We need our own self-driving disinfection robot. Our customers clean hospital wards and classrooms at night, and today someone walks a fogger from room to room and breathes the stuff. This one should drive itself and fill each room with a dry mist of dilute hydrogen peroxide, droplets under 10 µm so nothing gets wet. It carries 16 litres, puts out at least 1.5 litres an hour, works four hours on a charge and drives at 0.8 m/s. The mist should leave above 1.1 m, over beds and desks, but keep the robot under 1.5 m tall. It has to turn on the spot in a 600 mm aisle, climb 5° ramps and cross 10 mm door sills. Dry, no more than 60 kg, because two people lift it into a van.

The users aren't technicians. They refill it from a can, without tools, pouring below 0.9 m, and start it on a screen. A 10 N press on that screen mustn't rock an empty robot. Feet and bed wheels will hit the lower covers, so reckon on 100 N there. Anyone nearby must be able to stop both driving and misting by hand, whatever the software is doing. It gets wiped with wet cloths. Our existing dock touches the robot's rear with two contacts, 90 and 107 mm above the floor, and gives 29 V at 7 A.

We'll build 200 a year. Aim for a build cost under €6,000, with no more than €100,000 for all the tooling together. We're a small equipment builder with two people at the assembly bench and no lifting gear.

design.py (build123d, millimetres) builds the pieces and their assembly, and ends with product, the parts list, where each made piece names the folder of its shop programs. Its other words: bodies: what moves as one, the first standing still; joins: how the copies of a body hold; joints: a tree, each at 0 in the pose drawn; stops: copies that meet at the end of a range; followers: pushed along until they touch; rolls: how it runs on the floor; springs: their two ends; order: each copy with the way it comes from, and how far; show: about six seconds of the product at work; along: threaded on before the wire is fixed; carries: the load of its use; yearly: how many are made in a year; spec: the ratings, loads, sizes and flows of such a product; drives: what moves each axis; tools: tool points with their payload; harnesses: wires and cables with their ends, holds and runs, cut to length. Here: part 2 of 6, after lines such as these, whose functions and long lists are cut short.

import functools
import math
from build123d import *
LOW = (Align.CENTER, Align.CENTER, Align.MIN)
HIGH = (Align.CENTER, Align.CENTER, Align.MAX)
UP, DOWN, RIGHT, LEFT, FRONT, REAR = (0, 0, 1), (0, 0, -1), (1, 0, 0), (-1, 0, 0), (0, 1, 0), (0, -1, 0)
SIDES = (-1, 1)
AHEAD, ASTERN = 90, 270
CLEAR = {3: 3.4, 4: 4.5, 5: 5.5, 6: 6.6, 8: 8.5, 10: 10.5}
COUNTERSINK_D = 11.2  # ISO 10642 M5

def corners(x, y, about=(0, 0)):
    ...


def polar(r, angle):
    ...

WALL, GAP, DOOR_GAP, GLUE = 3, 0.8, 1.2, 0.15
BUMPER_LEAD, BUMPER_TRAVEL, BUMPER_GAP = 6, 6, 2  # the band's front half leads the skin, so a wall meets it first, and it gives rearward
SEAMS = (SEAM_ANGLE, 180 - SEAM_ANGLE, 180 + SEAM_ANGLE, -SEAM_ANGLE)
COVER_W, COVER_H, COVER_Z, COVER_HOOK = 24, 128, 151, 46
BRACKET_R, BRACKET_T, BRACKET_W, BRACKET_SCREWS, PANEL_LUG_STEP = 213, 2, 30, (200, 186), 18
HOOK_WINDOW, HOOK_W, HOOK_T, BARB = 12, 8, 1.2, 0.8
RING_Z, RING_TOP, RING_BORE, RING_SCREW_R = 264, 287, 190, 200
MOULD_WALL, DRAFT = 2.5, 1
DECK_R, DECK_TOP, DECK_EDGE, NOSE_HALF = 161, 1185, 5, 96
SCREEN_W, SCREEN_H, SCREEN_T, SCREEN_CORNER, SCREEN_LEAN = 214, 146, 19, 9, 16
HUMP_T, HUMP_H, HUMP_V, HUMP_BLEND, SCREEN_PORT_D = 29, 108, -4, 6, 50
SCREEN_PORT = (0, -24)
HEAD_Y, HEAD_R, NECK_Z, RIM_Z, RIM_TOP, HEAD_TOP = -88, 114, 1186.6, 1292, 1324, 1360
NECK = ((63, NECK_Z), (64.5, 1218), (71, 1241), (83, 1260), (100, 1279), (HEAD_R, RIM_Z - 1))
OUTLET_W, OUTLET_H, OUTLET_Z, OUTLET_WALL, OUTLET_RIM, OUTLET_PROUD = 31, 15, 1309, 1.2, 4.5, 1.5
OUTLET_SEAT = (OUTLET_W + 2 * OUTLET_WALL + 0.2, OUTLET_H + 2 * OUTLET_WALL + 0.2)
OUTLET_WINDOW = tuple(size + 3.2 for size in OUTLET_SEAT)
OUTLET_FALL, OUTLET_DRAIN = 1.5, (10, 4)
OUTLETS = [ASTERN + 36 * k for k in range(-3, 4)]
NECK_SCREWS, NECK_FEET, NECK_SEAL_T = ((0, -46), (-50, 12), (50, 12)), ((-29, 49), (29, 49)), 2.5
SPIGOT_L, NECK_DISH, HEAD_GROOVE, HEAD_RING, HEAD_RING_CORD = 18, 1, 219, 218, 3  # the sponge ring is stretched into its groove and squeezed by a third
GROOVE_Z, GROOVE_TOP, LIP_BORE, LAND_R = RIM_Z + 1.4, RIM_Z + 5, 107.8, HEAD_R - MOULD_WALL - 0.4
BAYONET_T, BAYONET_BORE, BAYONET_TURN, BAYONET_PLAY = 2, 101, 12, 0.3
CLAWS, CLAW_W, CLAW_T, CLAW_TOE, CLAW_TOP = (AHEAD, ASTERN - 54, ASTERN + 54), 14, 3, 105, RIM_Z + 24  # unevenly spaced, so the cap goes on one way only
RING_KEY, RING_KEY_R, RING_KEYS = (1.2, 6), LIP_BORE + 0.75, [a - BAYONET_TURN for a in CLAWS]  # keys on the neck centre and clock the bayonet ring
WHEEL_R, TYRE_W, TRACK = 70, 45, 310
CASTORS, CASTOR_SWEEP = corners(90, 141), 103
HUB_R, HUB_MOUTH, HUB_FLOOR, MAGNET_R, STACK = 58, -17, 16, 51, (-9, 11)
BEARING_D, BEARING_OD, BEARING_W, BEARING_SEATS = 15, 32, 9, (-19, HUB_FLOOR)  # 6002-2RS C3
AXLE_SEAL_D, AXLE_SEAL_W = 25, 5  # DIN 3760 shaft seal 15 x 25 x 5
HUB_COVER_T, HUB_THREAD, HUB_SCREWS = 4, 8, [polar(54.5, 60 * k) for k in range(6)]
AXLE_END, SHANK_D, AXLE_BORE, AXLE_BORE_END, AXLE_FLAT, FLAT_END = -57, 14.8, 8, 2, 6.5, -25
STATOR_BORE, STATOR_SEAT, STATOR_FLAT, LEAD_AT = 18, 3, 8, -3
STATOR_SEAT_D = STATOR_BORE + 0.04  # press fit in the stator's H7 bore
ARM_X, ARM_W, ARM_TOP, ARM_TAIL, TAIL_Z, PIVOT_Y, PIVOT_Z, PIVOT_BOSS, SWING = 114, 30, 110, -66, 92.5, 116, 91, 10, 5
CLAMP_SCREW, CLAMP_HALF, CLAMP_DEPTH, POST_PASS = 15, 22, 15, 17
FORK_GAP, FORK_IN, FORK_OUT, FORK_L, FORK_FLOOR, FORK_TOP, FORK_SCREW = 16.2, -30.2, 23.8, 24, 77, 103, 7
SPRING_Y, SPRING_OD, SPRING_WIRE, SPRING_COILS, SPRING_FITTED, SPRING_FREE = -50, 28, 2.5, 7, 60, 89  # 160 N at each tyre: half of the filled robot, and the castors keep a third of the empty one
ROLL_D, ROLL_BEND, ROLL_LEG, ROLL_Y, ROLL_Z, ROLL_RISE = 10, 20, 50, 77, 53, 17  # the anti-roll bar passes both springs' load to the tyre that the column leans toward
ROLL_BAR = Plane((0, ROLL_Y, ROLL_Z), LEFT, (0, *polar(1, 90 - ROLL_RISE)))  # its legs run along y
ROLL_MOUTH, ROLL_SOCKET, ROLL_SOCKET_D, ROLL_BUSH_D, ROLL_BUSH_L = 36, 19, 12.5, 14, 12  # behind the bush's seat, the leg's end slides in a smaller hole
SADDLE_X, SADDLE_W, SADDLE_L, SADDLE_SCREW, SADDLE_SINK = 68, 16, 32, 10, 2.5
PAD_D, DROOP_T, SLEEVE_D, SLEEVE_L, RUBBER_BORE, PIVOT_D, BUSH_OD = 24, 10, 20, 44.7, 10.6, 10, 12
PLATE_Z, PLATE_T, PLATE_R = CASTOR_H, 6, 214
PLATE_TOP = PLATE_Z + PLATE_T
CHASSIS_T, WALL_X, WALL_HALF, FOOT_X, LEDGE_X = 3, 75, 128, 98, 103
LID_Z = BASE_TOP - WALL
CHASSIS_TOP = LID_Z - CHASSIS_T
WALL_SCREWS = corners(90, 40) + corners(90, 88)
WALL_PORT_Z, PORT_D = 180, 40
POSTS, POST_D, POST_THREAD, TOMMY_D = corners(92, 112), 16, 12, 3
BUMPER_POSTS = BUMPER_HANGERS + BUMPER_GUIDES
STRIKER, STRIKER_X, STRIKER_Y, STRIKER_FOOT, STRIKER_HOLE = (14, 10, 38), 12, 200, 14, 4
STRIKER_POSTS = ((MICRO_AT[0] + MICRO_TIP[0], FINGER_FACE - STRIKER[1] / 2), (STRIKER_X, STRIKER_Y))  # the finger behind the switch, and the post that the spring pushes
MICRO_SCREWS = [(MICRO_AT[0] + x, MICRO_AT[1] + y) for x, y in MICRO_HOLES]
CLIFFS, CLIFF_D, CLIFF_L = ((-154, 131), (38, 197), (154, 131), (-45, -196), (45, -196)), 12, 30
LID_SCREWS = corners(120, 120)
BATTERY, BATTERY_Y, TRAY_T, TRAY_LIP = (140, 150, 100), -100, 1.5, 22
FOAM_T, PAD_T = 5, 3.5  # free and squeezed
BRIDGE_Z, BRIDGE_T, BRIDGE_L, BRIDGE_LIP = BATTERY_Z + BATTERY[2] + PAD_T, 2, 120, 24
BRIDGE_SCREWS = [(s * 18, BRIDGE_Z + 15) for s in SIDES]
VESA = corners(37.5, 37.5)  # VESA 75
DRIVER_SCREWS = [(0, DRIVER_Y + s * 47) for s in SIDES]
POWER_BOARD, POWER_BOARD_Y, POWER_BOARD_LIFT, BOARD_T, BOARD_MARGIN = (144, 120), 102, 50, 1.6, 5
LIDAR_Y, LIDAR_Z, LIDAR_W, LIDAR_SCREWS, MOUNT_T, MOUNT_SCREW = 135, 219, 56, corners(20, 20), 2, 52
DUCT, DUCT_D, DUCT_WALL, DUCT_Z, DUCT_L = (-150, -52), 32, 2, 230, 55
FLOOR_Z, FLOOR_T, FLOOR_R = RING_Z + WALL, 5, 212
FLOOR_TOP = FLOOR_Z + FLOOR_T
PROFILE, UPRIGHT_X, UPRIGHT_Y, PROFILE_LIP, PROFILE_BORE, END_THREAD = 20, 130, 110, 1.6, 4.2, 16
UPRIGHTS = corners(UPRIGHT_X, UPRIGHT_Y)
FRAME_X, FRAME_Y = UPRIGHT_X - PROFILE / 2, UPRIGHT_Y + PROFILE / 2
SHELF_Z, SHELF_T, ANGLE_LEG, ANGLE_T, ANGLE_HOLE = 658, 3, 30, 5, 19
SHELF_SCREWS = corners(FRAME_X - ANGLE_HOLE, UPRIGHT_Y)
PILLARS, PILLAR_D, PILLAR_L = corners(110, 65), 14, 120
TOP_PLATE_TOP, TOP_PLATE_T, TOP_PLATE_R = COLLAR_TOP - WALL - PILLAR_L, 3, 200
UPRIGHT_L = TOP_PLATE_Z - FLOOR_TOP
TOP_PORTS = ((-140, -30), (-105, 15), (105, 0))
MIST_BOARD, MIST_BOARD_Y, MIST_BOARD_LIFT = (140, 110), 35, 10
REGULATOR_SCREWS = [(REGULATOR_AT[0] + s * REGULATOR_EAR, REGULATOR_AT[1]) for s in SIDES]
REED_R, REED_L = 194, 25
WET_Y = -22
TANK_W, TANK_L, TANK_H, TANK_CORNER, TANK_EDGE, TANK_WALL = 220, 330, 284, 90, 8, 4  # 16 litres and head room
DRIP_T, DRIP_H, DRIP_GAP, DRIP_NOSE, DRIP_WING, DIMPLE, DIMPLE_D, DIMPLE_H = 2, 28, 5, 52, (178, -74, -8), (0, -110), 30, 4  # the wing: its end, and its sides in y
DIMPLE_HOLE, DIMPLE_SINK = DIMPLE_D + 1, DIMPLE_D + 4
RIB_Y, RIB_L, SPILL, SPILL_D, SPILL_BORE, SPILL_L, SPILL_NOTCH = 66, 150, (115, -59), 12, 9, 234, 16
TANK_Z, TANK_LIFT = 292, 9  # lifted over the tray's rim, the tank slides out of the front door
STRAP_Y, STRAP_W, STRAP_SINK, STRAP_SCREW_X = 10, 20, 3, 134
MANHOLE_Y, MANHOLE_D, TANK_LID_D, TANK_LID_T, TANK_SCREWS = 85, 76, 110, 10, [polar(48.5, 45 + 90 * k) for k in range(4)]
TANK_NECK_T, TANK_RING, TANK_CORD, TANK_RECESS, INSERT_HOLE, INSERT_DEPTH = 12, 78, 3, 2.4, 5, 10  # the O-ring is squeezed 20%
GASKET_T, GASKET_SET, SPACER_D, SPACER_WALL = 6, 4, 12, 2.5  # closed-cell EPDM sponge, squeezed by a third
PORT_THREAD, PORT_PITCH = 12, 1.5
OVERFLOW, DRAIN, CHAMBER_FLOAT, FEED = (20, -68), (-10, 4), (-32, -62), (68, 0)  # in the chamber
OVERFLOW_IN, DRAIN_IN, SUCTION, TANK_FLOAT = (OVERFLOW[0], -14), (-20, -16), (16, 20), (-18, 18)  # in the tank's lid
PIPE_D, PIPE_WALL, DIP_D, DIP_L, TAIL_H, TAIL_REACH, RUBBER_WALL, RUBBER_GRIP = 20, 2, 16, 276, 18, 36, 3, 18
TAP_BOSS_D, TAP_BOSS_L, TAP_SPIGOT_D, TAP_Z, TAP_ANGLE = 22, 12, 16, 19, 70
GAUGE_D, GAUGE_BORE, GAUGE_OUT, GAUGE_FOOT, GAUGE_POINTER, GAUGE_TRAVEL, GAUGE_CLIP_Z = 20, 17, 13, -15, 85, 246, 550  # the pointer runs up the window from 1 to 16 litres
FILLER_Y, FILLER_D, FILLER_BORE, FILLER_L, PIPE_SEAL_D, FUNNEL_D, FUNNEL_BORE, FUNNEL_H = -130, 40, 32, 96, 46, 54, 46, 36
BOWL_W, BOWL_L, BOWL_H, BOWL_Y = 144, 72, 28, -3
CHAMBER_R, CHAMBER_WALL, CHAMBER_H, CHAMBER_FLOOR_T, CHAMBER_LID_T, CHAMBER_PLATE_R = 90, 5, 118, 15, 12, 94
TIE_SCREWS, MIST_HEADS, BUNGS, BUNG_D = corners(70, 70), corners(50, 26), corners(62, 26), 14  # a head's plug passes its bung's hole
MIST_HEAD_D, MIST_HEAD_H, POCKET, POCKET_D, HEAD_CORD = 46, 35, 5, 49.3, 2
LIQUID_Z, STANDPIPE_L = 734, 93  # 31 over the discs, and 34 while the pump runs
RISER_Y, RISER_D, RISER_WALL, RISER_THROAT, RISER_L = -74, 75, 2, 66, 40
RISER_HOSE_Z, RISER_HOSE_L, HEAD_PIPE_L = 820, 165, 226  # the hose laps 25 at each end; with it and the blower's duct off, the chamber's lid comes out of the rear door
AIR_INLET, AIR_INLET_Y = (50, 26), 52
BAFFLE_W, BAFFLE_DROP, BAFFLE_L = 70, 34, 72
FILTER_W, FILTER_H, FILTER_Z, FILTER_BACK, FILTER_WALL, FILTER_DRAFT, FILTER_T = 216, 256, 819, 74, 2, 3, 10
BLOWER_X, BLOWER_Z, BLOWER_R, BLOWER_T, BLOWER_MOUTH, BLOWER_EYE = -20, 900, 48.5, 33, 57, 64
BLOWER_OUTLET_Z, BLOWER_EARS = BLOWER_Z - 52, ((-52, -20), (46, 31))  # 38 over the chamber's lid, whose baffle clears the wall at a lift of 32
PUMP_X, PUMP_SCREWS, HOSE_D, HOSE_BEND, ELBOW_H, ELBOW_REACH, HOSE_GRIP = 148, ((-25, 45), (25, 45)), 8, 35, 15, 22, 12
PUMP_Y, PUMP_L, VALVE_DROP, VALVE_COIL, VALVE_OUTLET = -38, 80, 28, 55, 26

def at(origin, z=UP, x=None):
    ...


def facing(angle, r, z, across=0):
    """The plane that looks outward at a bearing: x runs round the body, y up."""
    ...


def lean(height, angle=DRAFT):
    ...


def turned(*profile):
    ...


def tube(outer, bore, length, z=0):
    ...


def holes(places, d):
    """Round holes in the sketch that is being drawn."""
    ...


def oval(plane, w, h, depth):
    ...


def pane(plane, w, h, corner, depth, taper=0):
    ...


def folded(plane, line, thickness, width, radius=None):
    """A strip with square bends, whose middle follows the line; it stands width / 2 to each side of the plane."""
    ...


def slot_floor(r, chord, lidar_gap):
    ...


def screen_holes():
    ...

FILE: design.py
def screen_body(inset=0):
    with BuildPart() as body:
        add(pane(Plane((0, 0, 0), RIGHT, DOWN), SCREEN_W - 2 * inset, SCREEN_H - 2 * inset, SCREEN_CORNER - inset, SCREEN_T - inset, 2 * DRAFT))
        fillet(body.edges().group_by(Axis.Z)[0], 3.5 - inset)
        add(pane(Plane((0, HUMP_V, -10), RIGHT, DOWN), 2 * (NOSE_HALF - inset), HUMP_H - 2 * inset, 6 - inset, HUMP_T - inset - 10, 2 * DRAFT))
        fillet(body.edges().group_by(Axis.Z)[0], 3.2 - inset)
        fillet(body.faces().filter_by(Plane.XY).sort_by(Axis.Z)[1].inner_wires()[0].edges(), HUMP_BLEND + inset)
    return body.part


def make_screen_housing():
    with BuildPart() as housing:
        add(screen_body())
        add(screen_body(MOULD_WALL), mode=Mode.SUBTRACT)
        extrude(screen_holes(), -HUMP_T, mode=Mode.SUBTRACT)
    return housing.part


def make_screen_plate():
    with BuildPart() as plate:
        with BuildSketch():
            with Locations(SCREEN_PORT):
                RectangleRounded(150, 68, 6)
            add(screen_holes(), mode=Mode.SUBTRACT)
        extrude(amount=2)
    return plate.part


def neck_line(inset):
    """The neck's outline, moved inward square to itself."""
    points = [Vector(p) for p in NECK]
    ways = [Vector(0, 1), *((b - a).normalized() for a, b in zip(points, points[2:]))]
    return [(p.X - inset * w.Y, p.Y + inset * w.X) for p, w in zip(points, ways)] + [(HEAD_R - 2.6 * inset, RIM_Z - 1)]


def make_head_neck():
    lip, floor, spigot = HEAD_GROOVE / 2, NECK_Z + MOULD_WALL, RISER_D / 2 - RISER_WALL - 0.05
    with BuildPart() as neck:
        with BuildSketch(Plane.XZ) as side:
            with BuildLine():
                outside = Spline(*NECK)
                inside = Spline((NECK[0][0] - MOULD_WALL, floor), *neck_line(MOULD_WALL)[1:])
                Polyline(outside @ 1, (HEAD_R, RIM_Z), (LAND_R, RIM_Z), (LAND_R - 0.1, GROOVE_Z), (lip, GROOVE_Z), (lip - 0.1, GROOVE_TOP), (LIP_BORE, GROOVE_TOP), inside @ 1)
                Polyline(inside @ 0, (0, floor), (0, NECK_Z), outside @ 0)
            make_face()
            fillet(side.vertices().sort_by_distance(inside @ 0)[0], 1)
        revolve(axis=Axis.Z)
        with BuildSketch(Plane.XY.offset(GROOVE_TOP)):
            with Locations(*[Location((*polar(RING_KEY_R, a), 0), a) for a in RING_KEYS]):
                Rectangle(*RING_KEY)
        extrude(amount=BAYONET_T, taper=DRAFT)
        with Locations(*[(x, y, NECK_Z) for x, y in NECK_SCREWS]):
            Cone(3.8, 3.5, 11.5, align=LOW)
        with Locations(*[(x, y, DECK_TOP) for x, y in NECK_SCREWS + NECK_FEET]):  # they bear on the deck and set the seal's squeeze
            Cone(3.4, 3.5, NECK_Z - DECK_TOP, align=LOW)
        with Locations(*[(x, y, DECK_TOP) for x, y in NECK_SCREWS]):
            Cone(1.45, 1.3, 11.5, align=LOW, mode=Mode.SUBTRACT)
        with Locations((0, RISER_Y - HEAD_Y, NECK_Z)):  # the dished floor drains down a spigot inside the head pipe
            add(turned((0, 0), (0, -SPIGOT_L), (spigot - 0.9, -SPIGOT_L), (spigot - 0.15, 1.5 - SPIGOT_L), (spigot, 0)))
            add(turned((0, -SPIGOT_L), (spigot - 2.1, -SPIGOT_L), (spigot - MOULD_WALL, MOULD_WALL - NECK_DISH), (spigot + 9, MOULD_WALL), (0, MOULD_WALL)), mode=Mode.SUBTRACT)
    return neck.part


def cap_body(inset=0):
    shoulder = (HEAD_R - inset - lean(RIM_TOP - RIM_Z), RIM_TOP - inset / 2)
    with BuildPart() as body:
        with BuildSketch(Plane.YZ) as side:
            with BuildLine():
                TangentArc((0, HEAD_TOP - inset), shoulder, tangent=(1, 0))
                Polyline(shoulder, (HEAD_R - inset, RIM_Z), (0, RIM_Z), (0, HEAD_TOP - inset))
            make_face()
            fillet(side.vertices().sort_by_distance((*shoulder, 0))[0], 5 - inset)
        revolve(axis=Axis.Z)
    return body.part


def cap_moulding():
    bore = HEAD_R - MOULD_WALL
    with BuildPart() as room:
        add(cap_body(MOULD_WALL))
        add(turned((0, RIM_Z), (bore + 0.8, RIM_Z), (bore - 0.2, RIM_Z + 1.7), (0, RIM_Z + 1.7)))  # lead-in for the seal
        with BuildSketch(Plane.XY.offset(CLAW_TOP - 4)):  # a rib places each claw
            with Locations(*[Location((*polar(bore, a), 0), a) for a in CLAWS]):
                Rectangle(4, 1.2)
        extrude(amount=16, taper=-DRAFT / 2, mode=Mode.SUBTRACT)
    with BuildPart() as cap:
        add(cap_body())
        add(room.part, mode=Mode.SUBTRACT)
    return cap.part


def make_head_cap():
    with BuildPart() as cap:
        add(cap_moulding())
        add([oval(facing(a, HEAD_R - 10, OUTLET_Z), *OUTLET_WINDOW, 20) for a in OUTLETS], mode=Mode.SUBTRACT)
    return cap.part


def make_cap_claw():
    wall = lambda z: (HEAD_R - MOULD_WALL - lean(z - RIM_Z) - 0.1, z)
    leg, toe, bridge = BAYONET_BORE - 0.6, GROOVE_TOP - BAYONET_PLAY, GROOVE_TOP + BAYONET_T + 1
    with BuildPart() as claw:
        with BuildSketch(Plane.YZ) as side:
            Polygon((leg - CLAW_T, toe - CLAW_T), (CLAW_TOE - 1, toe - CLAW_T), (CLAW_TOE, toe - CLAW_T + 1), (CLAW_TOE, toe), (leg, toe), (leg, bridge), wall(bridge), wall(CLAW_TOP),
                    (HEAD_R - MOULD_WALL - 4, CLAW_TOP), (leg - CLAW_T, bridge + CLAW_T), align=None)
        revolve(axis=Axis.Z)
        with Locations((HEAD_R, 0, RIM_Z)):
            Box(60, CLAW_W, 30, align=LOW, mode=Mode.INTERSECT)
        with BuildSketch(Plane.YZ.offset(leg - 0.3)):  # ramps on the toe draw the cap down
            Polygon((CLAW_W / 2 - 3, toe), (CLAW_W / 2, toe - 1), (CLAW_W / 2, toe), align=None)
            mirror(about=Plane.YZ)
        extrude(amount=10, mode=Mode.SUBTRACT)
        with Locations((HEAD_R - MOULD_WALL, 0, CLAW_TOP)):  # for the cap's rib
            Box(4.6, 1.6, 4, align=HIGH, mode=Mode.SUBTRACT)
    return claw.part


def make_bayonet_ring():  # solvent-welded to the neck, it closes the seal's groove; the cap's claws turn under it to a stop
    with BuildPart() as ring:
        with BuildSketch():
            Circle(LAND_R - 0.2)
            Circle(BAYONET_BORE, mode=Mode.SUBTRACT)
            with Locations(*[Rot(0, 0, a + BAYONET_TURN) for a in CLAWS]):  # the claws' way in
                Rectangle(CLAW_TOE + 0.5, CLAW_W + 3, align=(Align.MIN, Align.CENTER), mode=Mode.SUBTRACT)
            with Locations(*[Rot(0, 0, a) for a in CLAWS]), Locations((BAYONET_BORE - 1, -CLAW_W / 2)):  # their stops
                RectangleRounded(2 * CLAW_T, 6, 0.5, align=(Align.CENTER, Align.MAX))
            with Locations(*[Location((*polar(LIP_BORE - 0.3, a), 0), a) for a in RING_KEYS]):
                Rectangle(LAND_R - LIP_BORE + 1, RING_KEY[1] + 0.3, align=(Align.MIN, Align.CENTER), mode=Mode.SUBTRACT)
        extrude(amount=BAYONET_T)
    return ring.part


def make_outlet():
    back = HEAD_R - 22
    with BuildPart() as outlet:
        add(oval(facing(AHEAD, back - OUTLET_WALL, 0), OUTLET_W + 2 * OUTLET_WALL, OUTLET_H + 2 * OUTLET_WALL, 40))
        Cylinder(HEAD_R + OUTLET_PROUD, 40, mode=Mode.INTERSECT)
        for r, rise in ((back, 0), (HEAD_R + OUTLET_PROUD + 1, OUTLET_FALL)):  # the floor falls inward to a slot, so condensate runs back into the head
            with BuildSketch(facing(AHEAD, r, rise / 2)):
                SlotOverall(OUTLET_W, OUTLET_H - rise)
        loft(mode=Mode.SUBTRACT)
        with Locations((0, back, 0)):
            Box(*OUTLET_DRAIN, OUTLET_H, align=(Align.CENTER, Align.MIN, Align.MAX), mode=Mode.SUBTRACT)
        with Locations((0, back + OUTLET_H / 2, 0)):  # the mist enters from above, so that large drops stay in the head
            Box(OUTLET_W - 4, OUTLET_H, OUTLET_H, align=LOW, mode=Mode.SUBTRACT)
    return outlet.part


def make_outlet_rim():  # a piece of its own, as it would undercut the cap's mould
    with BuildPart() as rim:
        for r, width in ((HEAD_R - 3, OUTLET_RIM), (HEAD_R + OUTLET_PROUD + 0.5, 1)):
            with BuildSketch(facing(AHEAD, r, 0)):
                SlotOverall(*(size + 2 * width for size in OUTLET_SEAT))
        loft()
        with Locations((0, 0, RIM_Z - OUTLET_Z)):
            Cone(HEAD_R, HEAD_R - lean(RIM_TOP - RIM_Z), RIM_TOP - RIM_Z, align=LOW, mode=Mode.SUBTRACT)
        add(oval(facing(AHEAD, HEAD_R - 7, 0), *(size - 0.2 for size in OUTLET_WINDOW), 7))  # its sleeve lines the window and aims the outlet
        with Locations((0, 0, 0.5 - OUTLET_SEAT[1] / 2)):  # room for the bayonet ring
            Cylinder(HEAD_R - MOULD_WALL, 10, align=HIGH, mode=Mode.SUBTRACT)
        Cylinder(HEAD_R + OUTLET_PROUD, 40, mode=Mode.INTERSECT)
        add(oval(facing(AHEAD, HEAD_R - 10, 0), *OUTLET_SEAT, 20), mode=Mode.SUBTRACT)
    return rim.part


# Hub motors and suspension. A motor's z points outboard from the tyre's middle, and its x up.

BORE_R, SEAT_R = BEARING_D / 2 - 0.006, BEARING_OD / 2 - 0.01  # g6, on which the standing inner rings slide, and N7 for the turning outer rings
END_FLOAT = 0.2
AXLE_TIP = HUB_FLOOR + BEARING_W
INNER_SHOULDER = BEARING_SEATS[0] + BEARING_W
AXLE_SHANK = ((SHANK_D / 2 - 0.6, AXLE_END), (SHANK_D / 2, AXLE_END + 0.6), (SHANK_D / 2, FLAT_END), (BORE_R, FLAT_END + 1), (BORE_R, INNER_SHOULDER), (10, INNER_SHOULDER))
AXLE_NOSE = ((BORE_R - 0.6, AXLE_TIP), (BORE_R, AXLE_TIP - 0.6), (BORE_R, HUB_FLOOR), (STATOR_SEAT_D / 2 - 0.3, HUB_FLOOR), (STATOR_SEAT_D / 2, HUB_FLOOR - 0.6),
             (STATOR_SEAT_D / 2, STATOR_SEAT), (10, STATOR_SEAT))
HUB_INSIDE = ((MAGNET_R + 0.4, HUB_MOUTH), (MAGNET_R, HUB_MOUTH + 0.4), (MAGNET_R, STACK[1]), (MAGNET_R - 2, STACK[1]), (MAGNET_R - 2, HUB_FLOOR), (SEAT_R + 0.5, HUB_FLOOR),
              (SEAT_R, HUB_FLOOR + 0.5), (SEAT_R, AXLE_TIP), (13, AXLE_TIP), (13, AXLE_TIP + 1.5))
HUB_OUTSIDE = ((20, 29), (24, 20), (HUB_R - 1, 20), (HUB_R, 19), (HUB_R, HUB_MOUTH))
COVER_BACK, ENCODER_SEAT, SEAL_BOSS_R, SEAL_BOSS = HUB_MOUTH - HUB_COVER_T, HUB_MOUTH + 2, 16, BEARING_SEATS[0] - AXLE_SEAL_W - 0.5
COVER_OUTSIDE = ((19.5, INNER_SHOULDER), (20, INNER_SHOULDER - 0.5), (20, ENCODER_SEAT), (MAGNET_R - 0.4, ENCODER_SEAT), (MAGNET_R - 0.03, ENCODER_SEAT - 0.4),
                 (MAGNET_R - 0.03, HUB_MOUTH), (HUB_R - 0.2, HUB_MOUTH), (HUB_R - 0.2, COVER_BACK))
COVER_INSIDE = ((SEAT_R + 0.5, INNER_SHOULDER), (SEAT_R, INNER_SHOULDER - 0.5), (SEAT_R, BEARING_SEATS[0] - END_FLOAT), (AXLE_SEAL_D / 2, BEARING_SEATS[0] - END_FLOAT))
SEAL_MOUTH = ((AXLE_SEAL_D / 2 + 0.4, SEAL_BOSS), (AXLE_SEAL_D / 2, SEAL_BOSS + 0.8))
COVER_BOSS = ((SEAL_BOSS_R - 0.5, SEAL_BOSS), (SEAL_BOSS_R, SEAL_BOSS + 0.5), (SEAL_BOSS_R, COVER_BACK))


def make_axle():
    with BuildPart() as axle:
        add(turned((0, AXLE_BORE_END), (AXLE_BORE / 2, AXLE_BORE_END), (AXLE_BORE / 2, AXLE_END), *AXLE_SHANK, *AXLE_NOSE[::-1], (0, AXLE_TIP)))
        for flat, start, end in ((AXLE_FLAT, AXLE_END, FLAT_END), (STATOR_FLAT, STATOR_SEAT, AXLE_TIP)):
            with Locations((flat, 0, start)):
                Box(5, 20, end - start, align=(Align.MIN, Align.CENTER, Align.MIN), mode=Mode.SUBTRACT)
        with Locations(at((0, 0, LEAD_AT), RIGHT)):
            Cylinder(AXLE_BORE / 2, 12, align=LOW, mode=Mode.SUBTRACT)
    return axle.part


def make_hub():
    with BuildPart() as hub:
        add(turned((0, HUB_OUTSIDE[0][1]), (0, HUB_INSIDE[-1][1]), *HUB_INSIDE[::-1], *HUB_OUTSIDE[::-1]))
        with Locations(*[(x, y, HUB_MOUTH) for x, y in HUB_SCREWS]):
            Cylinder(1.5, HUB_THREAD, align=LOW, mode=Mode.SUBTRACT)
            Cylinder(1.25, HUB_THREAD + 2, align=LOW, mode=Mode.SUBTRACT)
    return hub.part


def make_hub_cover():
    with BuildPart() as cover:
        add(turned(*COVER_INSIDE, *SEAL_MOUTH[::-1], *COVER_BOSS, *COVER_OUTSIDE[::-1]))
        with Locations(*[(x, y, HUB_MOUTH) for x, y in HUB_SCREWS]):
            Hole(CLEAR[3] / 2)
    return cover.part


def make_swing_arm():
    chin, belly = PIVOT_Z - PIVOT_BOSS, WHEEL_R + AXLE_FLAT
    brow = Vector(PIVOT_Y, PIVOT_Z) + Vector(*polar(PIVOT_BOSS, 80))
    with BuildPart() as arm:
        with BuildSketch(Plane.YZ) as side:
            Polygon((ARM_TAIL, ARM_TOP), (ARM_TAIL, TAIL_Z), (-30, TAIL_Z), (-24, belly), (24, belly), (PIVOT_Y - 18, chin), (PIVOT_Y, chin), (PIVOT_Y, PIVOT_Z), brow, (24, ARM_TOP), align=None)
            fillet([side.vertices().sort_by_distance((y, z, 0))[0] for y, z in ((-30, TAIL_Z), (PIVOT_Y - 18, chin))], 8)
            fillet(side.vertices().group_by(Axis.X)[0], 2)
            with Locations((PIVOT_Y, PIVOT_Z)):
                Circle(PIVOT_BOSS)
                Circle(BUSH_OD / 2, mode=Mode.SUBTRACT)
        extrude(amount=ARM_W / 2, both=True)
        chamfer([e for e in arm.edges().filter_by(GeomType.CIRCLE) if abs(e.radius - BUSH_OD / 2) < 0.01], 0.5)
        with BuildSketch():
            with GridLocations(0, 2 * CLAMP_SCREW, 1, 2):
                Circle(CLEAR[6] / 2)
            with Locations((0, SPRING_Y)):
                Circle(POST_PASS / 2)
        extrude(amount=ARM_TOP, mode=Mode.SUBTRACT)
    return arm.part


def make_axle_clamp():
    mouth = Plane(ROLL_BAR.from_local_coords((0, ROLL_MOUTH)) - (0, 0, WHEEL_R), RIGHT, -ROLL_BAR.y_dir)
    top, nose = AXLE_FLAT - 0.5, lambda z: (mouth.origin.Y + lean(z - mouth.origin.Z, ROLL_RISE), z)  # it ends 0.5 short of the arm, so that the screws squeeze the axle
    with BuildPart() as clamp:
        with BuildSketch(Plane.YZ) as side:
            Polygon((-CLAMP_HALF, -CLAMP_DEPTH), (CLAMP_HALF, -CLAMP_DEPTH), nose(-CLAMP_DEPTH - 2), nose(top), (-CLAMP_HALF, top), align=None)
            fillet(side.vertices().filter_by_position(Axis.X, CLAMP_HALF - 1, CLAMP_HALF + 1), 20)
            fillet([v for v in side.vertices() if abs(v.X - CLAMP_HALF) > 5], 2)
            with Locations((0, 10)):
                SlotCenterToCenter(20, SHANK_D, rotation=90, mode=Mode.SUBTRACT)
        extrude(amount=ARM_W / 2, both=True)
        with GridLocations(0, 2 * CLAMP_SCREW, 1, 2):
            Hole(3)
        with Locations(mouth.location):
            Hole(ROLL_BUSH_D / 2, ROLL_BUSH_L)
            with Locations((0, 0, -ROLL_BUSH_L)):
                CounterSinkHole(ROLL_SOCKET_D / 2, ROLL_BUSH_D / 2, ROLL_SOCKET - ROLL_BUSH_L, 118)
    return clamp.part


def make_roll_bar():
    with BuildPart() as bar:
        with BuildLine() as way:
            FilletPolyline((-ARM_X, ROLL_LEG), (-ARM_X, 0), (ARM_X, 0), (ARM_X, ROLL_LEG), radius=ROLL_BEND)
        with BuildSketch(Plane((-ARM_X, ROLL_LEG, 0), z_dir=REAR)):
            Circle(ROLL_D / 2)
        sweep(path=way.wire())
        chamfer(bar.edges().group_by(Axis.Y)[-1], 0.5)
    return bar.part


def make_roll_bar_saddle():  # two make a bearing
    height = PLATE_Z - ROLL_Z
    with BuildPart() as saddle:
        add(pane(Plane.XY, SADDLE_W, SADDLE_L, 3, height))
        Cylinder(ROLL_D / 2 + 0.15, SADDLE_W, rotation=(0, 90, 0), mode=Mode.SUBTRACT)
        with Locations((0, 0, height)), GridLocations(0, 2 * SADDLE_SCREW, 1, 2):
            CounterBoreHole(CLEAR[4] / 2, 4.1, SADDLE_SINK)
    return saddle.part


def make_pivot_fork():
    with BuildPart() as fork:
        with BuildSketch(Plane.XZ) as front:
            Polygon((FORK_IN, PLATE_TOP), (FORK_OUT, PLATE_TOP), (FORK_OUT, FORK_TOP), (FORK_GAP, FORK_TOP), (FORK_GAP, FORK_FLOOR), (-FORK_GAP, FORK_FLOOR), (-FORK_GAP, FORK_TOP), (FORK_IN, FORK_TOP), align=None)
            fillet(front.vertices().group_by(Axis.Y)[1], 5.5)
            chamfer(front.vertices().group_by(Axis.Y)[-1], 1)
        extrude(amount=FORK_L / 2, both=True)
        with Locations(at((0, 0, PIVOT_Z), RIGHT)):
            Cylinder(PIVOT_D / 2, 40, align=LOW, mode=Mode.SUBTRACT)
            Cylinder(4, 40, align=HIGH, mode=Mode.SUBTRACT)
        with Locations(*[(s * FORK_SCREW, 0, PLATE_TOP) for s in SIDES]):
            Cylinder(3, FORK_FLOOR - PLATE_TOP, align=LOW, mode=Mode.SUBTRACT)
    return fork.part


def stud_end(d, pitch, length, r):
    """A thread from its tip to a shoulder of radius r on z = 0, with a relief."""
    root = d / 2 - 0.7 * pitch
    return (root, -length), (d / 2, 0.7 * pitch - length), (d / 2, -2 * pitch), (root, -2 * pitch), (root, 0), (r, 0)


def tapped_end(d, pitch, z):
    """A blind thread in the end at z, from its mouth to the axis."""
    return (d / 2, z), (d / 2, z - POST_THREAD), ((d - pitch) / 2, z - POST_THREAD), ((d - pitch) / 2, z - POST_THREAD - 3), (0, z - POST_THREAD - 3)


SPRING_SEAT = ARM_TOP + SPRING_FITTED - PLATE_TOP
SPRING_STUD, POST_STUD, PILLAR_STUD = (8, 1.25, 17), (6, 1, 12), (5, 0.8, 10)  # thread, pitch, length
SPRING_POST_D, SPRING_CAP_D, SPRING_CAP_T = 11, 30, 4


def post(stud, d, length):
    with BuildPart() as part:
        add(turned((0, -stud[2]), *stud_end(*stud, d / 2), (d / 2, length), *tapped_end(*POST_TAPS[stud], length)))
        with Locations(at((0, 0, TOMMY_Z[stud]), RIGHT)):  # for a tommy bar
            Hole(TOMMY_D / 2)
    return part.part


POST_TAPS = {SPRING_STUD: (6, 1), POST_STUD: (5, 0.8), PILLAR_STUD: (5, 0.8)}
TOMMY_Z = {SPRING_STUD: DROOP_T + 8, POST_STUD: 8, PILLAR_STUD: 8}


def make_spring_post():
    return post(SPRING_STUD, SPRING_POST_D, SPRING_SEAT)


def make_slot_post():
    return post(POST_STUD, POST_D, FLOOR_Z - LID_Z)


def make_deck_pillar():
    return post(PILLAR_STUD, PILLAR_D, PILLAR_L)


def make_spring_cap():
    return tube(SPRING_CAP_D, CLEAR[6], SPRING_CAP_T)


def make_spring():
    return tube(SPRING_OD, SPRING_OD - 2 * SPRING_WIRE, SPRING_FITTED)


def make_bump_sleeve():
    return tube(SLEEVE_D, RUBBER_BORE, SLEEVE_L)


def make_droop_pad():
    return tube(PAD_D, RUBBER_BORE, DROOP_T)


# Chassis


def board_holes(size, y=0):
    return [(s * (size[0] / 2 - BOARD_MARGIN), y + k * (size[1] / 2 - BOARD_MARGIN)) for k in (-1, 0, 1) for s in SIDES]


BRACKET_FEET = [polar(r, a) for a in SEAMS for r in BRACKET_SCREWS]
TRAY_SCREWS = [(x, y + BATTERY_Y) for x, y in VESA]
FORK_SCREWS = [(s * ARM_X + t * FORK_SCREW, PIVOT_Y) for s in SIDES for t in SIDES]
MOUNT_SCREWS = [(s * MOUNT_SCREW, LIDAR_Y) for s in SIDES]
SADDLE_SCREWS = corners(SADDLE_X, SADDLE_SCREW, (0, ROLL_Y))
PLATE_TAPS = {4: BRACKET_FEET + TRAY_SCREWS + DRIVER_SCREWS + BUMPER_POSTS + SADDLE_SCREWS, 3: board_holes(POWER_BOARD, POWER_BOARD_Y) + MICRO_SCREWS}


def make_base_plate():
    with BuildPart() as plate:
        with BuildSketch() as plan:
            Circle(PLATE_R)
            well = [(50, -16), (97, -16), (97, -34), (129, -34), (129, -77), (188, -77), (188, 77), (97, 77), (97, 16), (50, 16)]
            for s in SIDES:
                Polygon(*[(s * x, y) for x, y in well[::s]], align=None, mode=Mode.SUBTRACT)
            fillet([v for v in plan.vertices() if abs(v.X) < PLATE_R - 1], 3)
            holes(CASTORS, CLEAR[10])
            holes([(s * ARM_X, SPRING_Y) for s in SIDES], CLEAR[8])
            holes(FORK_SCREWS, CLEAR[6])
            holes(WALL_SCREWS, CLEAR[5])
            holes(CLIFFS, CLIFF_D + 0.4)
            holes(wet([SPILL]), SPILL_D + 2)
            with Locations(*STRIKER_POSTS), Locations((0, -BUMPER_TRAVEL / 2)):
                RectangleRounded(STRIKER[0] + 3, STRIKER[1] + BUMPER_TRAVEL + 3, 2, mode=Mode.SUBTRACT)
            for d, places in PLATE_TAPS.items():
                holes(places, d)
        extrude(amount=PLATE_T)
    return plate.part


def make_chassis_wall():
    half = CHASSIS_T / 2
    with BuildPart() as wall:
        add(folded(Plane.XZ, [(FOOT_X, PLATE_TOP + half), (WALL_X + half, PLATE_TOP + half), (WALL_X + half, CHASSIS_TOP - half), (LEDGE_X, CHASSIS_TOP - half)], CHASSIS_T, 2 * WALL_HALF))
        with BuildSketch(Plane.YZ):
            with Locations((0, PLATE_TOP)):  # arch for the motor's lead, and room for the fork
                RectangleRounded(48, 80, 12)
                with GridLocations(2 * PIVOT_Y, 0, 2, 1):
                    RectangleRounded(FORK_L + 8, 36, 3)
            with Locations((0, WALL_PORT_Z)):
                Circle(PORT_D / 2)
            with Locations(*[(s * BATTERY_Y + y, z) for y, z in BRIDGE_SCREWS for s in SIDES]):
                Circle(CLEAR[4] / 2)
        extrude(amount=LEDGE_X, mode=Mode.SUBTRACT)
        with Locations(*[(x, y, PLATE_TOP) for x, y in WALL_SCREWS if x > 0]):
            Cylinder(CLEAR[5] / 2, 2 * CHASSIS_T, mode=Mode.SUBTRACT)
        with Locations(*[(x, y, CHASSIS_TOP) for x, y in POSTS if x > 0]):
            Cylinder(CLINCH[6][0] / 2, 2 * CHASSIS_T, mode=Mode.SUBTRACT)
    return wall.part


def make_chassis_deck():
    with BuildPart() as deck:
        with BuildSketch():
            add(slot_floor(PLATE_R, 180, 1.5))
            holes(POSTS, CLEAR[6])
            holes(LID_SCREWS + MOUNT_SCREWS, 3)
        extrude(amount=CHASSIS_T)
    return deck.part


def make_seam_bracket():
    half = BRACKET_T / 2
    with BuildPart() as bracket:
        add(folded(Plane.XZ, [(BRACKET_SCREWS[1] - 8, PLATE_TOP + half), (BRACKET_R - half, PLATE_TOP + half), (BRACKET_R - half, COVER_Z + COVER_H / 2)], BRACKET_T, BRACKET_W))
        with BuildSketch(facing(0, BRACKET_R, COVER_Z)):
            with GridLocations(0, 2 * COVER_HOOK, 1, 2):
                RectangleRounded(HOOK_WINDOW, HOOK_WINDOW, 1)
            with GridLocations(0, 2 * PANEL_LUG_STEP, 1, 2):
                Circle(CLINCH[4][0] / 2)
        extrude(amount=-BRACKET_T, mode=Mode.SUBTRACT)
        with Locations(*[(r, 0, PLATE_TOP) for r in BRACKET_SCREWS]):
            Hole(CLEAR[4] / 2)
    return bracket.part

def make_battery_tray():
    x, y, half = BATTERY[0] / 2 + 0.5 + TRAY_T / 2, BATTERY[1] / 2 + 0.5 + TRAY_T / 2, TRAY_T / 2
    with BuildPart() as tray:
        add(folded(Plane.XZ, [(-x, TRAY_LIP), (-x, half), (x, half), (x, TRAY_LIP)], TRAY_T, BATTERY[1] - 30))
        add(folded(Plane.YZ, [(-y, TRAY_LIP), (-y, half), (y, half), (y, TRAY_LIP)], TRAY_T, BATTERY[0] - 30))
        with Locations(*VESA):
            Hole(CLEAR[4] / 2)
    return tray.part


def make_battery_pad():
    with BuildPart() as pad:
        with BuildSketch():
            RectangleRounded(110, 110, 8)
            holes(VESA, 12)
        extrude(amount=FOAM_T)
    return pad.part


def make_battery_bridge():
    x, half = WALL_X - BRIDGE_T / 2, BRIDGE_T / 2
    with BuildPart() as bridge:
        add(folded(Plane.XZ, [(-x, BRIDGE_LIP), (-x, half), (x, half), (x, BRIDGE_LIP)], BRIDGE_T, BRIDGE_L))
        with Locations(*VESA):
            Hole(CLEAR[4] / 2)
        with Locations(*[at((0, y, z - BRIDGE_Z), RIGHT) for y, z in BRIDGE_SCREWS]):
            Hole(CLINCH[4][0] / 2)
    return bridge.part


def make_lidar_mount():
    x, low, high = LIDAR_W / 2 + 8, LIDAR_Z - MOUNT_T / 2, CHASSIS_TOP - MOUNT_T / 2
    with BuildPart() as mount:
        add(folded(Plane.XZ, [(-MOUNT_SCREW - 8, high), (-x, high), (-x, low), (x, low), (x, high), (MOUNT_SCREW + 8, high)], MOUNT_T, LIDAR_W))
        with Locations(*[(x, y, LIDAR_Z) for x, y in LIDAR_SCREWS]):
            Hole(CLEAR[3] / 2)
        with Locations(*[(s * MOUNT_SCREW, 0, LIDAR_Z) for s in SIDES]):
            Hole(CLEAR[3] / 2)
    return mount.part


def make_cable_duct():
    return tube(DUCT_D, DUCT_D - 2 * DUCT_WALL, DUCT_L)


def circuit_board(size):
    with BuildPart() as board:
        with BuildSketch():
            Rectangle(*size)
            holes(board_holes(size), 3.2)
        extrude(amount=BOARD_T)
    return board.part


def make_power_board():
    return circuit_board(POWER_BOARD)


def make_mist_board():
    return circuit_board(MIST_BOARD)


# Column frame


def wet(places):
    """Places about the axis of tank and chamber, in the robot's frame."""
    return [(x, y + WET_Y) for x, y in places]


def on_lid(places):
    """Places about the tank's manhole, in the robot's frame."""
    return wet([(x, y + MANHOLE_Y) for x, y in places])


STRAP_SCREWS = wet([(s * STRAP_SCREW_X, STRAP_Y) for s in SIDES])
RING_SCREWS = [polar(RING_SCREW_R, 90 * k) for k in range(4)]
PUMP_FEET = wet([(PUMP_X + x, PUMP_Y + y) for x, y in PUMP_SCREWS])


def make_column_floor():
    with BuildPart() as floor:
        with BuildSketch():
            Circle(FLOOR_R)
            holes(UPRIGHTS, CLEAR[5])
            holes(STRAP_SCREWS, 5)
            holes(RING_SCREWS, 4)
            holes([DUCT], DUCT_D + 0.2)
            holes(wet([SPILL]), SPILL_D + 0.6)
        extrude(amount=FLOOR_T)
        with Locations(*[(x, y, FLOOR_T) for x, y in POSTS]):
            CounterSinkHole(CLEAR[5] / 2, COUNTERSINK_D / 2, counter_sink_angle=90)
        with Locations((*wet([DIMPLE])[0], FLOOR_T)):  # the chamfer clears the rounded root of the tray's dimple
            CounterSinkHole(DIMPLE_HOLE / 2, DIMPLE_SINK / 2, counter_sink_angle=90)
    return floor.part


def profile_outline():
    """Aluminium profile 20 x 20, slot 6."""
    half, lip = PROFILE / 2, PROFILE / 2 - PROFILE_LIP
    side = [(half, 0.8 - half), (half, -3.1), (lip, -3.1), (lip, -5.5), (6.5, -5.5), (4, -3)]
    side += [(x, -y) for x, y in side[::-1]]
    return [(x * c - y * s, x * s + y * c) for c, s in ((1, 0), (0, 1), (-1, 0), (0, -1)) for x, y in side]


def make_upright():
    with BuildPart() as upright:
        with BuildSketch():
            Polygon(*profile_outline(), align=None)
            holes([(0, 0)], PROFILE_BORE)
        extrude(amount=UPRIGHT_L)
        with Locations((0, 0, 0), (0, 0, UPRIGHT_L)):
            Cylinder(2.5, 2 * END_THREAD, mode=Mode.SUBTRACT)
    return upright.part


def make_shelf_angle():
    with BuildPart() as angle:
        with BuildSketch():
            Rectangle(ANGLE_LEG, ANGLE_T, align=Align.MIN)
            Rectangle(ANGLE_T, ANGLE_LEG, align=Align.MIN)
        extrude(amount=PROFILE / 2, both=True)
        with Locations(at((ANGLE_HOLE, 0, 0), FRONT)):
            Hole(2.5)
        with Locations(at((0, ANGLE_HOLE, 0), RIGHT)):
            Hole(CLEAR[5] / 2)
    return angle.part


def make_shelf():
    x, y = FRAME_X - 0.5, UPRIGHT_Y - PROFILE / 2 - 25
    with BuildPart() as shelf:
        with BuildSketch() as plan:
            end = [(PUMP_X + 34, y), (x, y), (x, FRAME_Y + 5), (42, REED_R - 2), (-42, REED_R - 2), (-x, FRAME_Y + 5)]
            Polygon(*end, *[(u, -v) for u, v in end[::-1]], align=None)
            fillet(plan.vertices(), 4)
            with Locations((-3, WET_Y - 32)):  # for standpipe, drain valve and float
                RectangleRounded(88, 112, 10, mode=Mode.SUBTRACT)
            holes(wet([(0, FILLER_Y)]), FILLER_D + 4)
            holes(wet([(PUMP_X, PUMP_Y)]), 20)
            holes(wet(TIE_SCREWS), CLINCH[6][0])
            holes(SHELF_SCREWS, CLEAR[5])
            holes(PUMP_FEET, CLEAR[4])
        extrude(amount=SHELF_T)
    return shelf.part


def make_top_plate():
    with BuildPart() as plate:
        with BuildSketch():
            Circle(TOP_PLATE_R)
            holes([(0, RISER_Y)], RISER_D + 10)
            holes(REGULATOR_SCREWS, 4)
            holes(UPRIGHTS + PILLARS, CLEAR[5])
            holes(TOP_PORTS, PORT_D)
            holes(board_holes(MIST_BOARD, MIST_BOARD_Y), 3)
        extrude(amount=TOP_PLATE_T)
    return plate.part


# Liquid and air


def drip_body(inset=0, top=DRIP_H):
    """It reaches under tap, gauge and pump, and carries the tank on two ribs."""
    grown, (end, rear, front), rib_top = DRIP_GAP - inset, DRIP_WING, TANK_Z + STRAP_SINK - FLOOR_TOP - DRIP_T + inset
    with BuildPart() as rib:
        add(pane(Plane((0, 0, rib_top), RIGHT, DOWN), RIB_L + 2 * inset, STRAP_W - 2 * DRIP_T + 2 * inset, 6 + inset, rib_top + 1, -15))
        fillet(rib.edges().group_by(Axis.Z)[-1], 2 + inset)
    with BuildPart() as body:
        with BuildSketch(Plane.XY.offset(inset)) as plan:
            with Locations((0, DRIP_NOSE / 2)):
                RectangleRounded(TANK_W + 2 * grown, TANK_L + DRIP_NOSE + 2 * grown, TANK_CORNER - 15 + grown)
            with Locations((0, rear + inset)):
                Rectangle(end - inset, front - rear - 2 * inset, align=Align.MIN)
            fillet(plan.vertices().group_by(Axis.X)[-1], 16 - inset)
            fillet([plan.vertices().sort_by_distance((TANK_W / 2 + grown, y, 0))[0] for y in (rear, front)], 5 + inset)
        extrude(amount=top - inset, taper=-3)
        fillet(body.edges().group_by(Axis.Z)[0], 6 - inset)
        with Locations((*DIMPLE, inset)):  # with the spill pipe, it locates the tray in the column floor
            Cone(DIMPLE_D / 2 - inset - lean(DIMPLE_H, 5), DIMPLE_D / 2 - inset, DIMPLE_H, align=HIGH)
        fillet(body.edges().group_by(Axis.Z)[0], 3 - inset)
        with GridLocations(0, 2 * RIB_Y, 1, 2):
            add(rib.part, mode=Mode.SUBTRACT)
        floor = body.faces().filter_by(Plane.XY).sort_by(Axis.Z)[1]
        fillet([edge for foot in floor.inner_wires().sort_by(SortBy.LENGTH)[-2:] for edge in foot.edges()], 8 - inset)
    return body.part


def make_drip_tray():
    with BuildPart() as tray:
        add(drip_body())
        add(drip_body(DRIP_T, DRIP_H + 1), mode=Mode.SUBTRACT)
        with Locations((*SPILL, DRIP_T)):
            Hole(SPILL_BORE / 2, DRIP_T)
    return tray.part


def tank_body(inset=0):
    floor, half = STRAP_W / 2 + 1 + inset * 0.4, TANK_W / 2 - inset
    with BuildPart() as body:
        add(pane(Plane.XY.offset(inset), 2 * half, TANK_L - 2 * inset, TANK_CORNER - inset, TANK_H - 2 * inset))
        fillet(body.edges().filter_by(Plane.XY), TANK_EDGE - inset)
        with BuildSketch(Plane.YZ):  # a bead in the top guides the strap, and two in the floor sit on the tray's ribs
            with Locations((STRAP_Y, TANK_H - inset - STRAP_SINK), *[Location((s * RIB_Y, inset + STRAP_SINK), 180) for s in SIDES]):
                Polygon((-floor, 0), (floor, 0), (floor + 5, 5), (-floor - 5, 5), align=None)
        extrude(amount=TANK_W, both=True, mode=Mode.SUBTRACT)
    return body.part


TANK_PORTS = [Pos(TANK_W / 2 - TANK_CORNER, TANK_L / 2 - TANK_CORNER) * facing(TAP_ANGLE, TANK_CORNER, TAP_Z).location, facing(AHEAD, TANK_L / 2, TAP_Z).location]  # tap, gauge


def make_tank():
    with BuildPart() as tank:
        add(tank_body())
        add(tank_body(TANK_WALL), mode=Mode.SUBTRACT)
        for y, d in ((MANHOLE_Y, MANHOLE_D), (FILLER_Y, PIPE_SEAL_D)):
            with Locations((0, y, TANK_H)):
                Hole(d / 2, 2 * TANK_WALL)
        with Locations(*TANK_PORTS):
            Hole(TAP_SPIGOT_D / 2, 2 * TANK_WALL)
    return tank.part


def make_gauge_clip():
    r = GAUGE_D / 2
    mouth = [(r - 3.5, 0), (r - 3.5, 8.2), (r, 12), (r, GAUGE_D)]
    with BuildPart() as clip:
        with BuildSketch() as plan:
            Circle(r + 2)
            Rectangle(r, TAP_BOSS_L + GAUGE_OUT, align=(Align.CENTER, Align.MAX))
            fillet(plan.vertices().group_by(Axis.Y)[1], 6)
            Circle(r, mode=Mode.SUBTRACT)
            Polygon(*mouth, *[(-x, y) for x, y in mouth[::-1]], align=None, mode=Mode.SUBTRACT)
        extrude(amount=10)
    return clip.part


def make_tank_neck():
    with BuildPart() as neck:
        Cylinder(TANK_LID_D / 2, TANK_NECK_T, align=LOW)
        with Locations((0, 0, TANK_NECK_T)):
            CounterBoreHole(MANHOLE_D / 2, TANK_RING / 2 + TANK_CORD, TANK_RECESS)
            with Locations(*TANK_SCREWS):  # blind, and outside the seal
                add(turned((0, 0), (0, -INSERT_DEPTH), (INSERT_HOLE / 2, 0.3 * INSERT_HOLE - INSERT_DEPTH), (INSERT_HOLE / 2, 0)), mode=Mode.SUBTRACT)
    return neck.part


TAP_BOSS = ((TAP_SPIGOT_D / 2 - 0.6, -TANK_WALL), (TAP_SPIGOT_D / 2 - 0.1, 0.5 - TANK_WALL), (TAP_SPIGOT_D / 2 - 0.1, 0), (TAP_BOSS_D / 2, 0), (TAP_BOSS_D / 2, TAP_BOSS_L))


def make_tap_boss():
    return turned((PORT_THREAD / 2, -TANK_WALL), *TAP_BOSS, (PORT_THREAD / 2, TAP_BOSS_L))


def make_tank_lid():
    with BuildPart() as lid:
        with BuildSketch():
            Circle(TANK_LID_D / 2)
            holes(TANK_SCREWS, CLEAR[4])
            holes([OVERFLOW_IN], PIPE_D)
            holes([DRAIN_IN, SUCTION, TANK_FLOAT], PORT_THREAD)
        extrude(amount=TANK_LID_T)
    return lid.part


def make_dip_tube():
    return tube(DIP_D, DIP_D - 2 * PIPE_WALL, DIP_L)


def make_standpipe():
    return tube(PIPE_D, PIPE_D - 2 * PIPE_WALL, STANDPIPE_L)


def make_filler_tube():
    return tube(FILLER_D, FILLER_BORE, FILLER_L)


CAP_THREAD, CAP_PITCH, CAP_THREAD_AT, CAP_RELIEF, CAP_ROOT = 42, 2, 11, 3, 39  # M42 x 2
PLUG_R, PLUG_L, CAP_H, CAP_VENT, CAP_RING, CAP_CORD, CAP_GROOVE = FUNNEL_BORE / 2 - 0.2, 19, 16, 3.2, 42, 2.5, (-6.2, -2.8)
CAP_FLUTES, FLUTE_D, FLUTE_DEPTH = 8, 12, 2  # a grip for wet fingers
FUNNEL_LAND, FUNNEL_THREAD_END = FUNNEL_H - 9, FUNNEL_H - PLUG_L - 2
FUNNEL_OUTSIDE = ((FUNNEL_D / 2 - 1, 0), (FUNNEL_D / 2, 1), (FUNNEL_D / 2, 16), (FUNNEL_D / 2, FUNNEL_H))
FUNNEL_INSIDE = ((FUNNEL_BORE / 2 + 1, FUNNEL_H), (FUNNEL_BORE / 2, FUNNEL_H - 2), (FUNNEL_BORE / 2, FUNNEL_LAND),
                 ((CAP_THREAD - CAP_PITCH) / 2, FUNNEL_LAND), ((CAP_THREAD - CAP_PITCH) / 2, FUNNEL_THREAD_END - 2 * CAP_PITCH), (FILLER_BORE / 2, 5))
CAP_OUTSIDE = ((CAP_ROOT / 2, -PLUG_L), (CAP_THREAD / 2, 1.5 - PLUG_L), (CAP_THREAD / 2, CAP_RELIEF - CAP_THREAD_AT), (PLUG_R, CAP_RELIEF - CAP_THREAD_AT),
               (PLUG_R, 0), (FUNNEL_D / 2, 0), (FUNNEL_D / 2, CAP_H))


def make_filler_funnel():
    with BuildPart() as funnel:
        add(turned(*FUNNEL_OUTSIDE, *FUNNEL_INSIDE, (FILLER_BORE / 2, 0)))
        with Locations((0, 0, FUNNEL_THREAD_END)):
            Cylinder(CAP_THREAD / 2, FUNNEL_H, align=LOW, mode=Mode.SUBTRACT)
    return funnel.part


def bowl_body(inset=0, top=BOWL_H):
    with BuildPart() as body:
        add(pane(Plane((0, BOWL_Y, inset)), BOWL_W - 2 * inset, BOWL_L - 2 * inset, BOWL_L / 2 - 2 - inset, top - inset, -3))
        fillet(body.edges().group_by(Axis.Z)[0], 5 - inset)
    return body.part


def make_filler_bowl():
    with BuildPart() as bowl:
        add(bowl_body())
        add(bowl_body(DRIP_T, BOWL_H + 1), mode=Mode.SUBTRACT)
        Hole(FUNNEL_D / 2)
    return bowl.part


def make_filler_cap():
    with BuildPart() as cap:
        add(turned((CAP_VENT / 2, -PLUG_L), *CAP_OUTSIDE, (CAP_VENT / 2, CAP_H)))
        add(tube(FUNNEL_D, CAP_RING, CAP_GROOVE[1] - CAP_GROOVE[0], CAP_GROOVE[0]), mode=Mode.SUBTRACT)
        add(tube(FUNNEL_D, CAP_ROOT, CAP_RELIEF, -CAP_THREAD_AT), mode=Mode.SUBTRACT)
        with PolarLocations((FUNNEL_D + FLUTE_D) / 2 - FLUTE_DEPTH, CAP_FLUTES):
            Cylinder(FLUTE_D / 2, CAP_H, align=LOW, mode=Mode.SUBTRACT)
    return cap.part


def chamber_outline():
    with BuildSketch() as plan:
        Circle(CHAMBER_PLATE_R)
        RectangleRounded(2 * TIE_SCREWS[-1][0] + 20, 2 * TIE_SCREWS[-1][1] + 20, 10)
        fillet([v for v in plan.vertices() if abs(math.hypot(v.X, v.Y) - CHAMBER_PLATE_R) < 0.01 and abs(v.Y) > 1], 10)
        holes(TIE_SCREWS, CLEAR[6])
    return plan.sketch


def make_chamber_floor():
    with BuildPart() as floor:
        with BuildSketch():
            add(chamber_outline())
            holes([OVERFLOW], PIPE_D)
            holes([DRAIN, CHAMBER_FLOAT], PORT_THREAD)
        extrude(amount=CHAMBER_FLOOR_T)
        with Locations(*[(x, y, CHAMBER_FLOOR_T) for x, y in MIST_HEADS]):
            Hole(POCKET_D / 2, POCKET)
    return floor.part


def make_chamber_wall():
    return tube(2 * CHAMBER_R, 2 * (CHAMBER_R - CHAMBER_WALL), CHAMBER_H)


def make_chamber_gasket():  # the four spacers centre it
    return tube(2 * CHAMBER_R + 5, 2 * (CHAMBER_R - CHAMBER_WALL) - 4, GASKET_T)


def make_tie_spacer():
    return tube(SPACER_D, SPACER_D - 2 * SPACER_WALL, CHAMBER_H + GASKET_SET)


def make_chamber_lid():
    with BuildPart() as lid:
        with BuildSketch():
            add(chamber_outline())
            holes([FEED], PORT_THREAD)
            holes(BUNGS, BUNG_D)
            with Locations((0, AIR_INLET_Y)):
                RectangleRounded(*AIR_INLET, 6, mode=Mode.SUBTRACT)
        extrude(amount=CHAMBER_LID_T)
        with Locations((0, RISER_Y - WET_Y, CHAMBER_LID_T)):
            CounterBoreHole(RISER_THROAT / 2, RISER_D / 2, POCKET)
    return lid.part


def make_baffle():
    return folded(Plane.YZ, [(0, 0), (0, -BAFFLE_DROP), (-BAFFLE_L, -BAFFLE_DROP)], WALL, BAFFLE_W, 10)


def make_riser():
    return tube(RISER_D, RISER_D - 2 * RISER_WALL, RISER_L)


def make_head_pipe():
    return tube(RISER_D, RISER_D - 2 * RISER_WALL, HEAD_PIPE_L)


def make_spill_pipe():
    return tube(SPILL_D, SPILL_BORE, SPILL_L)


def make_neck_seal():  # closed-cell EPDM sponge
    with BuildPart() as seal:
        with BuildSketch():
            Circle(NECK[0][0] + 1.5)
            holes([(0, RISER_Y - HEAD_Y)], RISER_D + 1)
            holes(NECK_SCREWS + NECK_FEET, 7)
        extrude(amount=NECK_SEAL_T)
    return seal.part


FILTER_DEPTH = FRAME_Y - FILTER_BACK
FILTER_PLACE = at((0, FRAME_Y, FILTER_Z), REAR)
FILTER_EYE = (BLOWER_X, BLOWER_Z - FILTER_Z)
FILTER_SCREWS = [(s * UPRIGHT_X, 0) for s in SIDES]
BLOWER_SCREWS = [(FILTER_EYE[0] + x, FILTER_EYE[1] + y) for x, y in BLOWER_EARS]


def filter_body(inset=0):
    """The box on a slab; its z points to the rear."""
    with BuildPart() as body:
        add(pane(Plane.XY.offset(-inset), FILTER_W - 2 * inset, FILTER_H - 2 * inset, 16 - inset, FILTER_DEPTH, FILTER_DRAFT))
        fillet(body.edges().group_by(Axis.Z)[-1], 6 - inset)
        with Locations((0, 0, -inset)):
            Box(FILTER_W + 110, FILTER_H + 60, 20, align=HIGH)
        fillet(body.faces().filter_by(Plane.XY).sort_by(Axis.Z)[1].inner_wires()[0].edges(), 2 + inset)
    return body.part


def filter_flange():
    with BuildSketch() as flange:
        Rectangle(2 * FRAME_X - 4, FILTER_H + 18)
        Rectangle(2 * UPRIGHT_X + PROFILE, 100)
        fillet(flange.vertices(), 6)
    return flange.sketch


def make_filter_box():
    with BuildPart() as box:
        add(filter_body())
        add(filter_body(FILTER_WALL), mode=Mode.SUBTRACT)
        extrude(filter_flange(), 60, both=True, mode=Mode.INTERSECT)
        with Locations(FILTER_EYE):
            Hole(BLOWER_EYE / 2)
        with Locations(*FILTER_SCREWS):
            Hole(CLEAR[5] / 2)
        with Locations(*BLOWER_SCREWS):
            Hole(CLEAR[4] / 2)
    return box.part


def make_filter():  # cut 2 larger than its box
    return pane(Plane.XY, FILTER_W - 2 * FILTER_WALL + 2, FILTER_H - 2 * FILTER_WALL + 2, 15, FILTER_T)
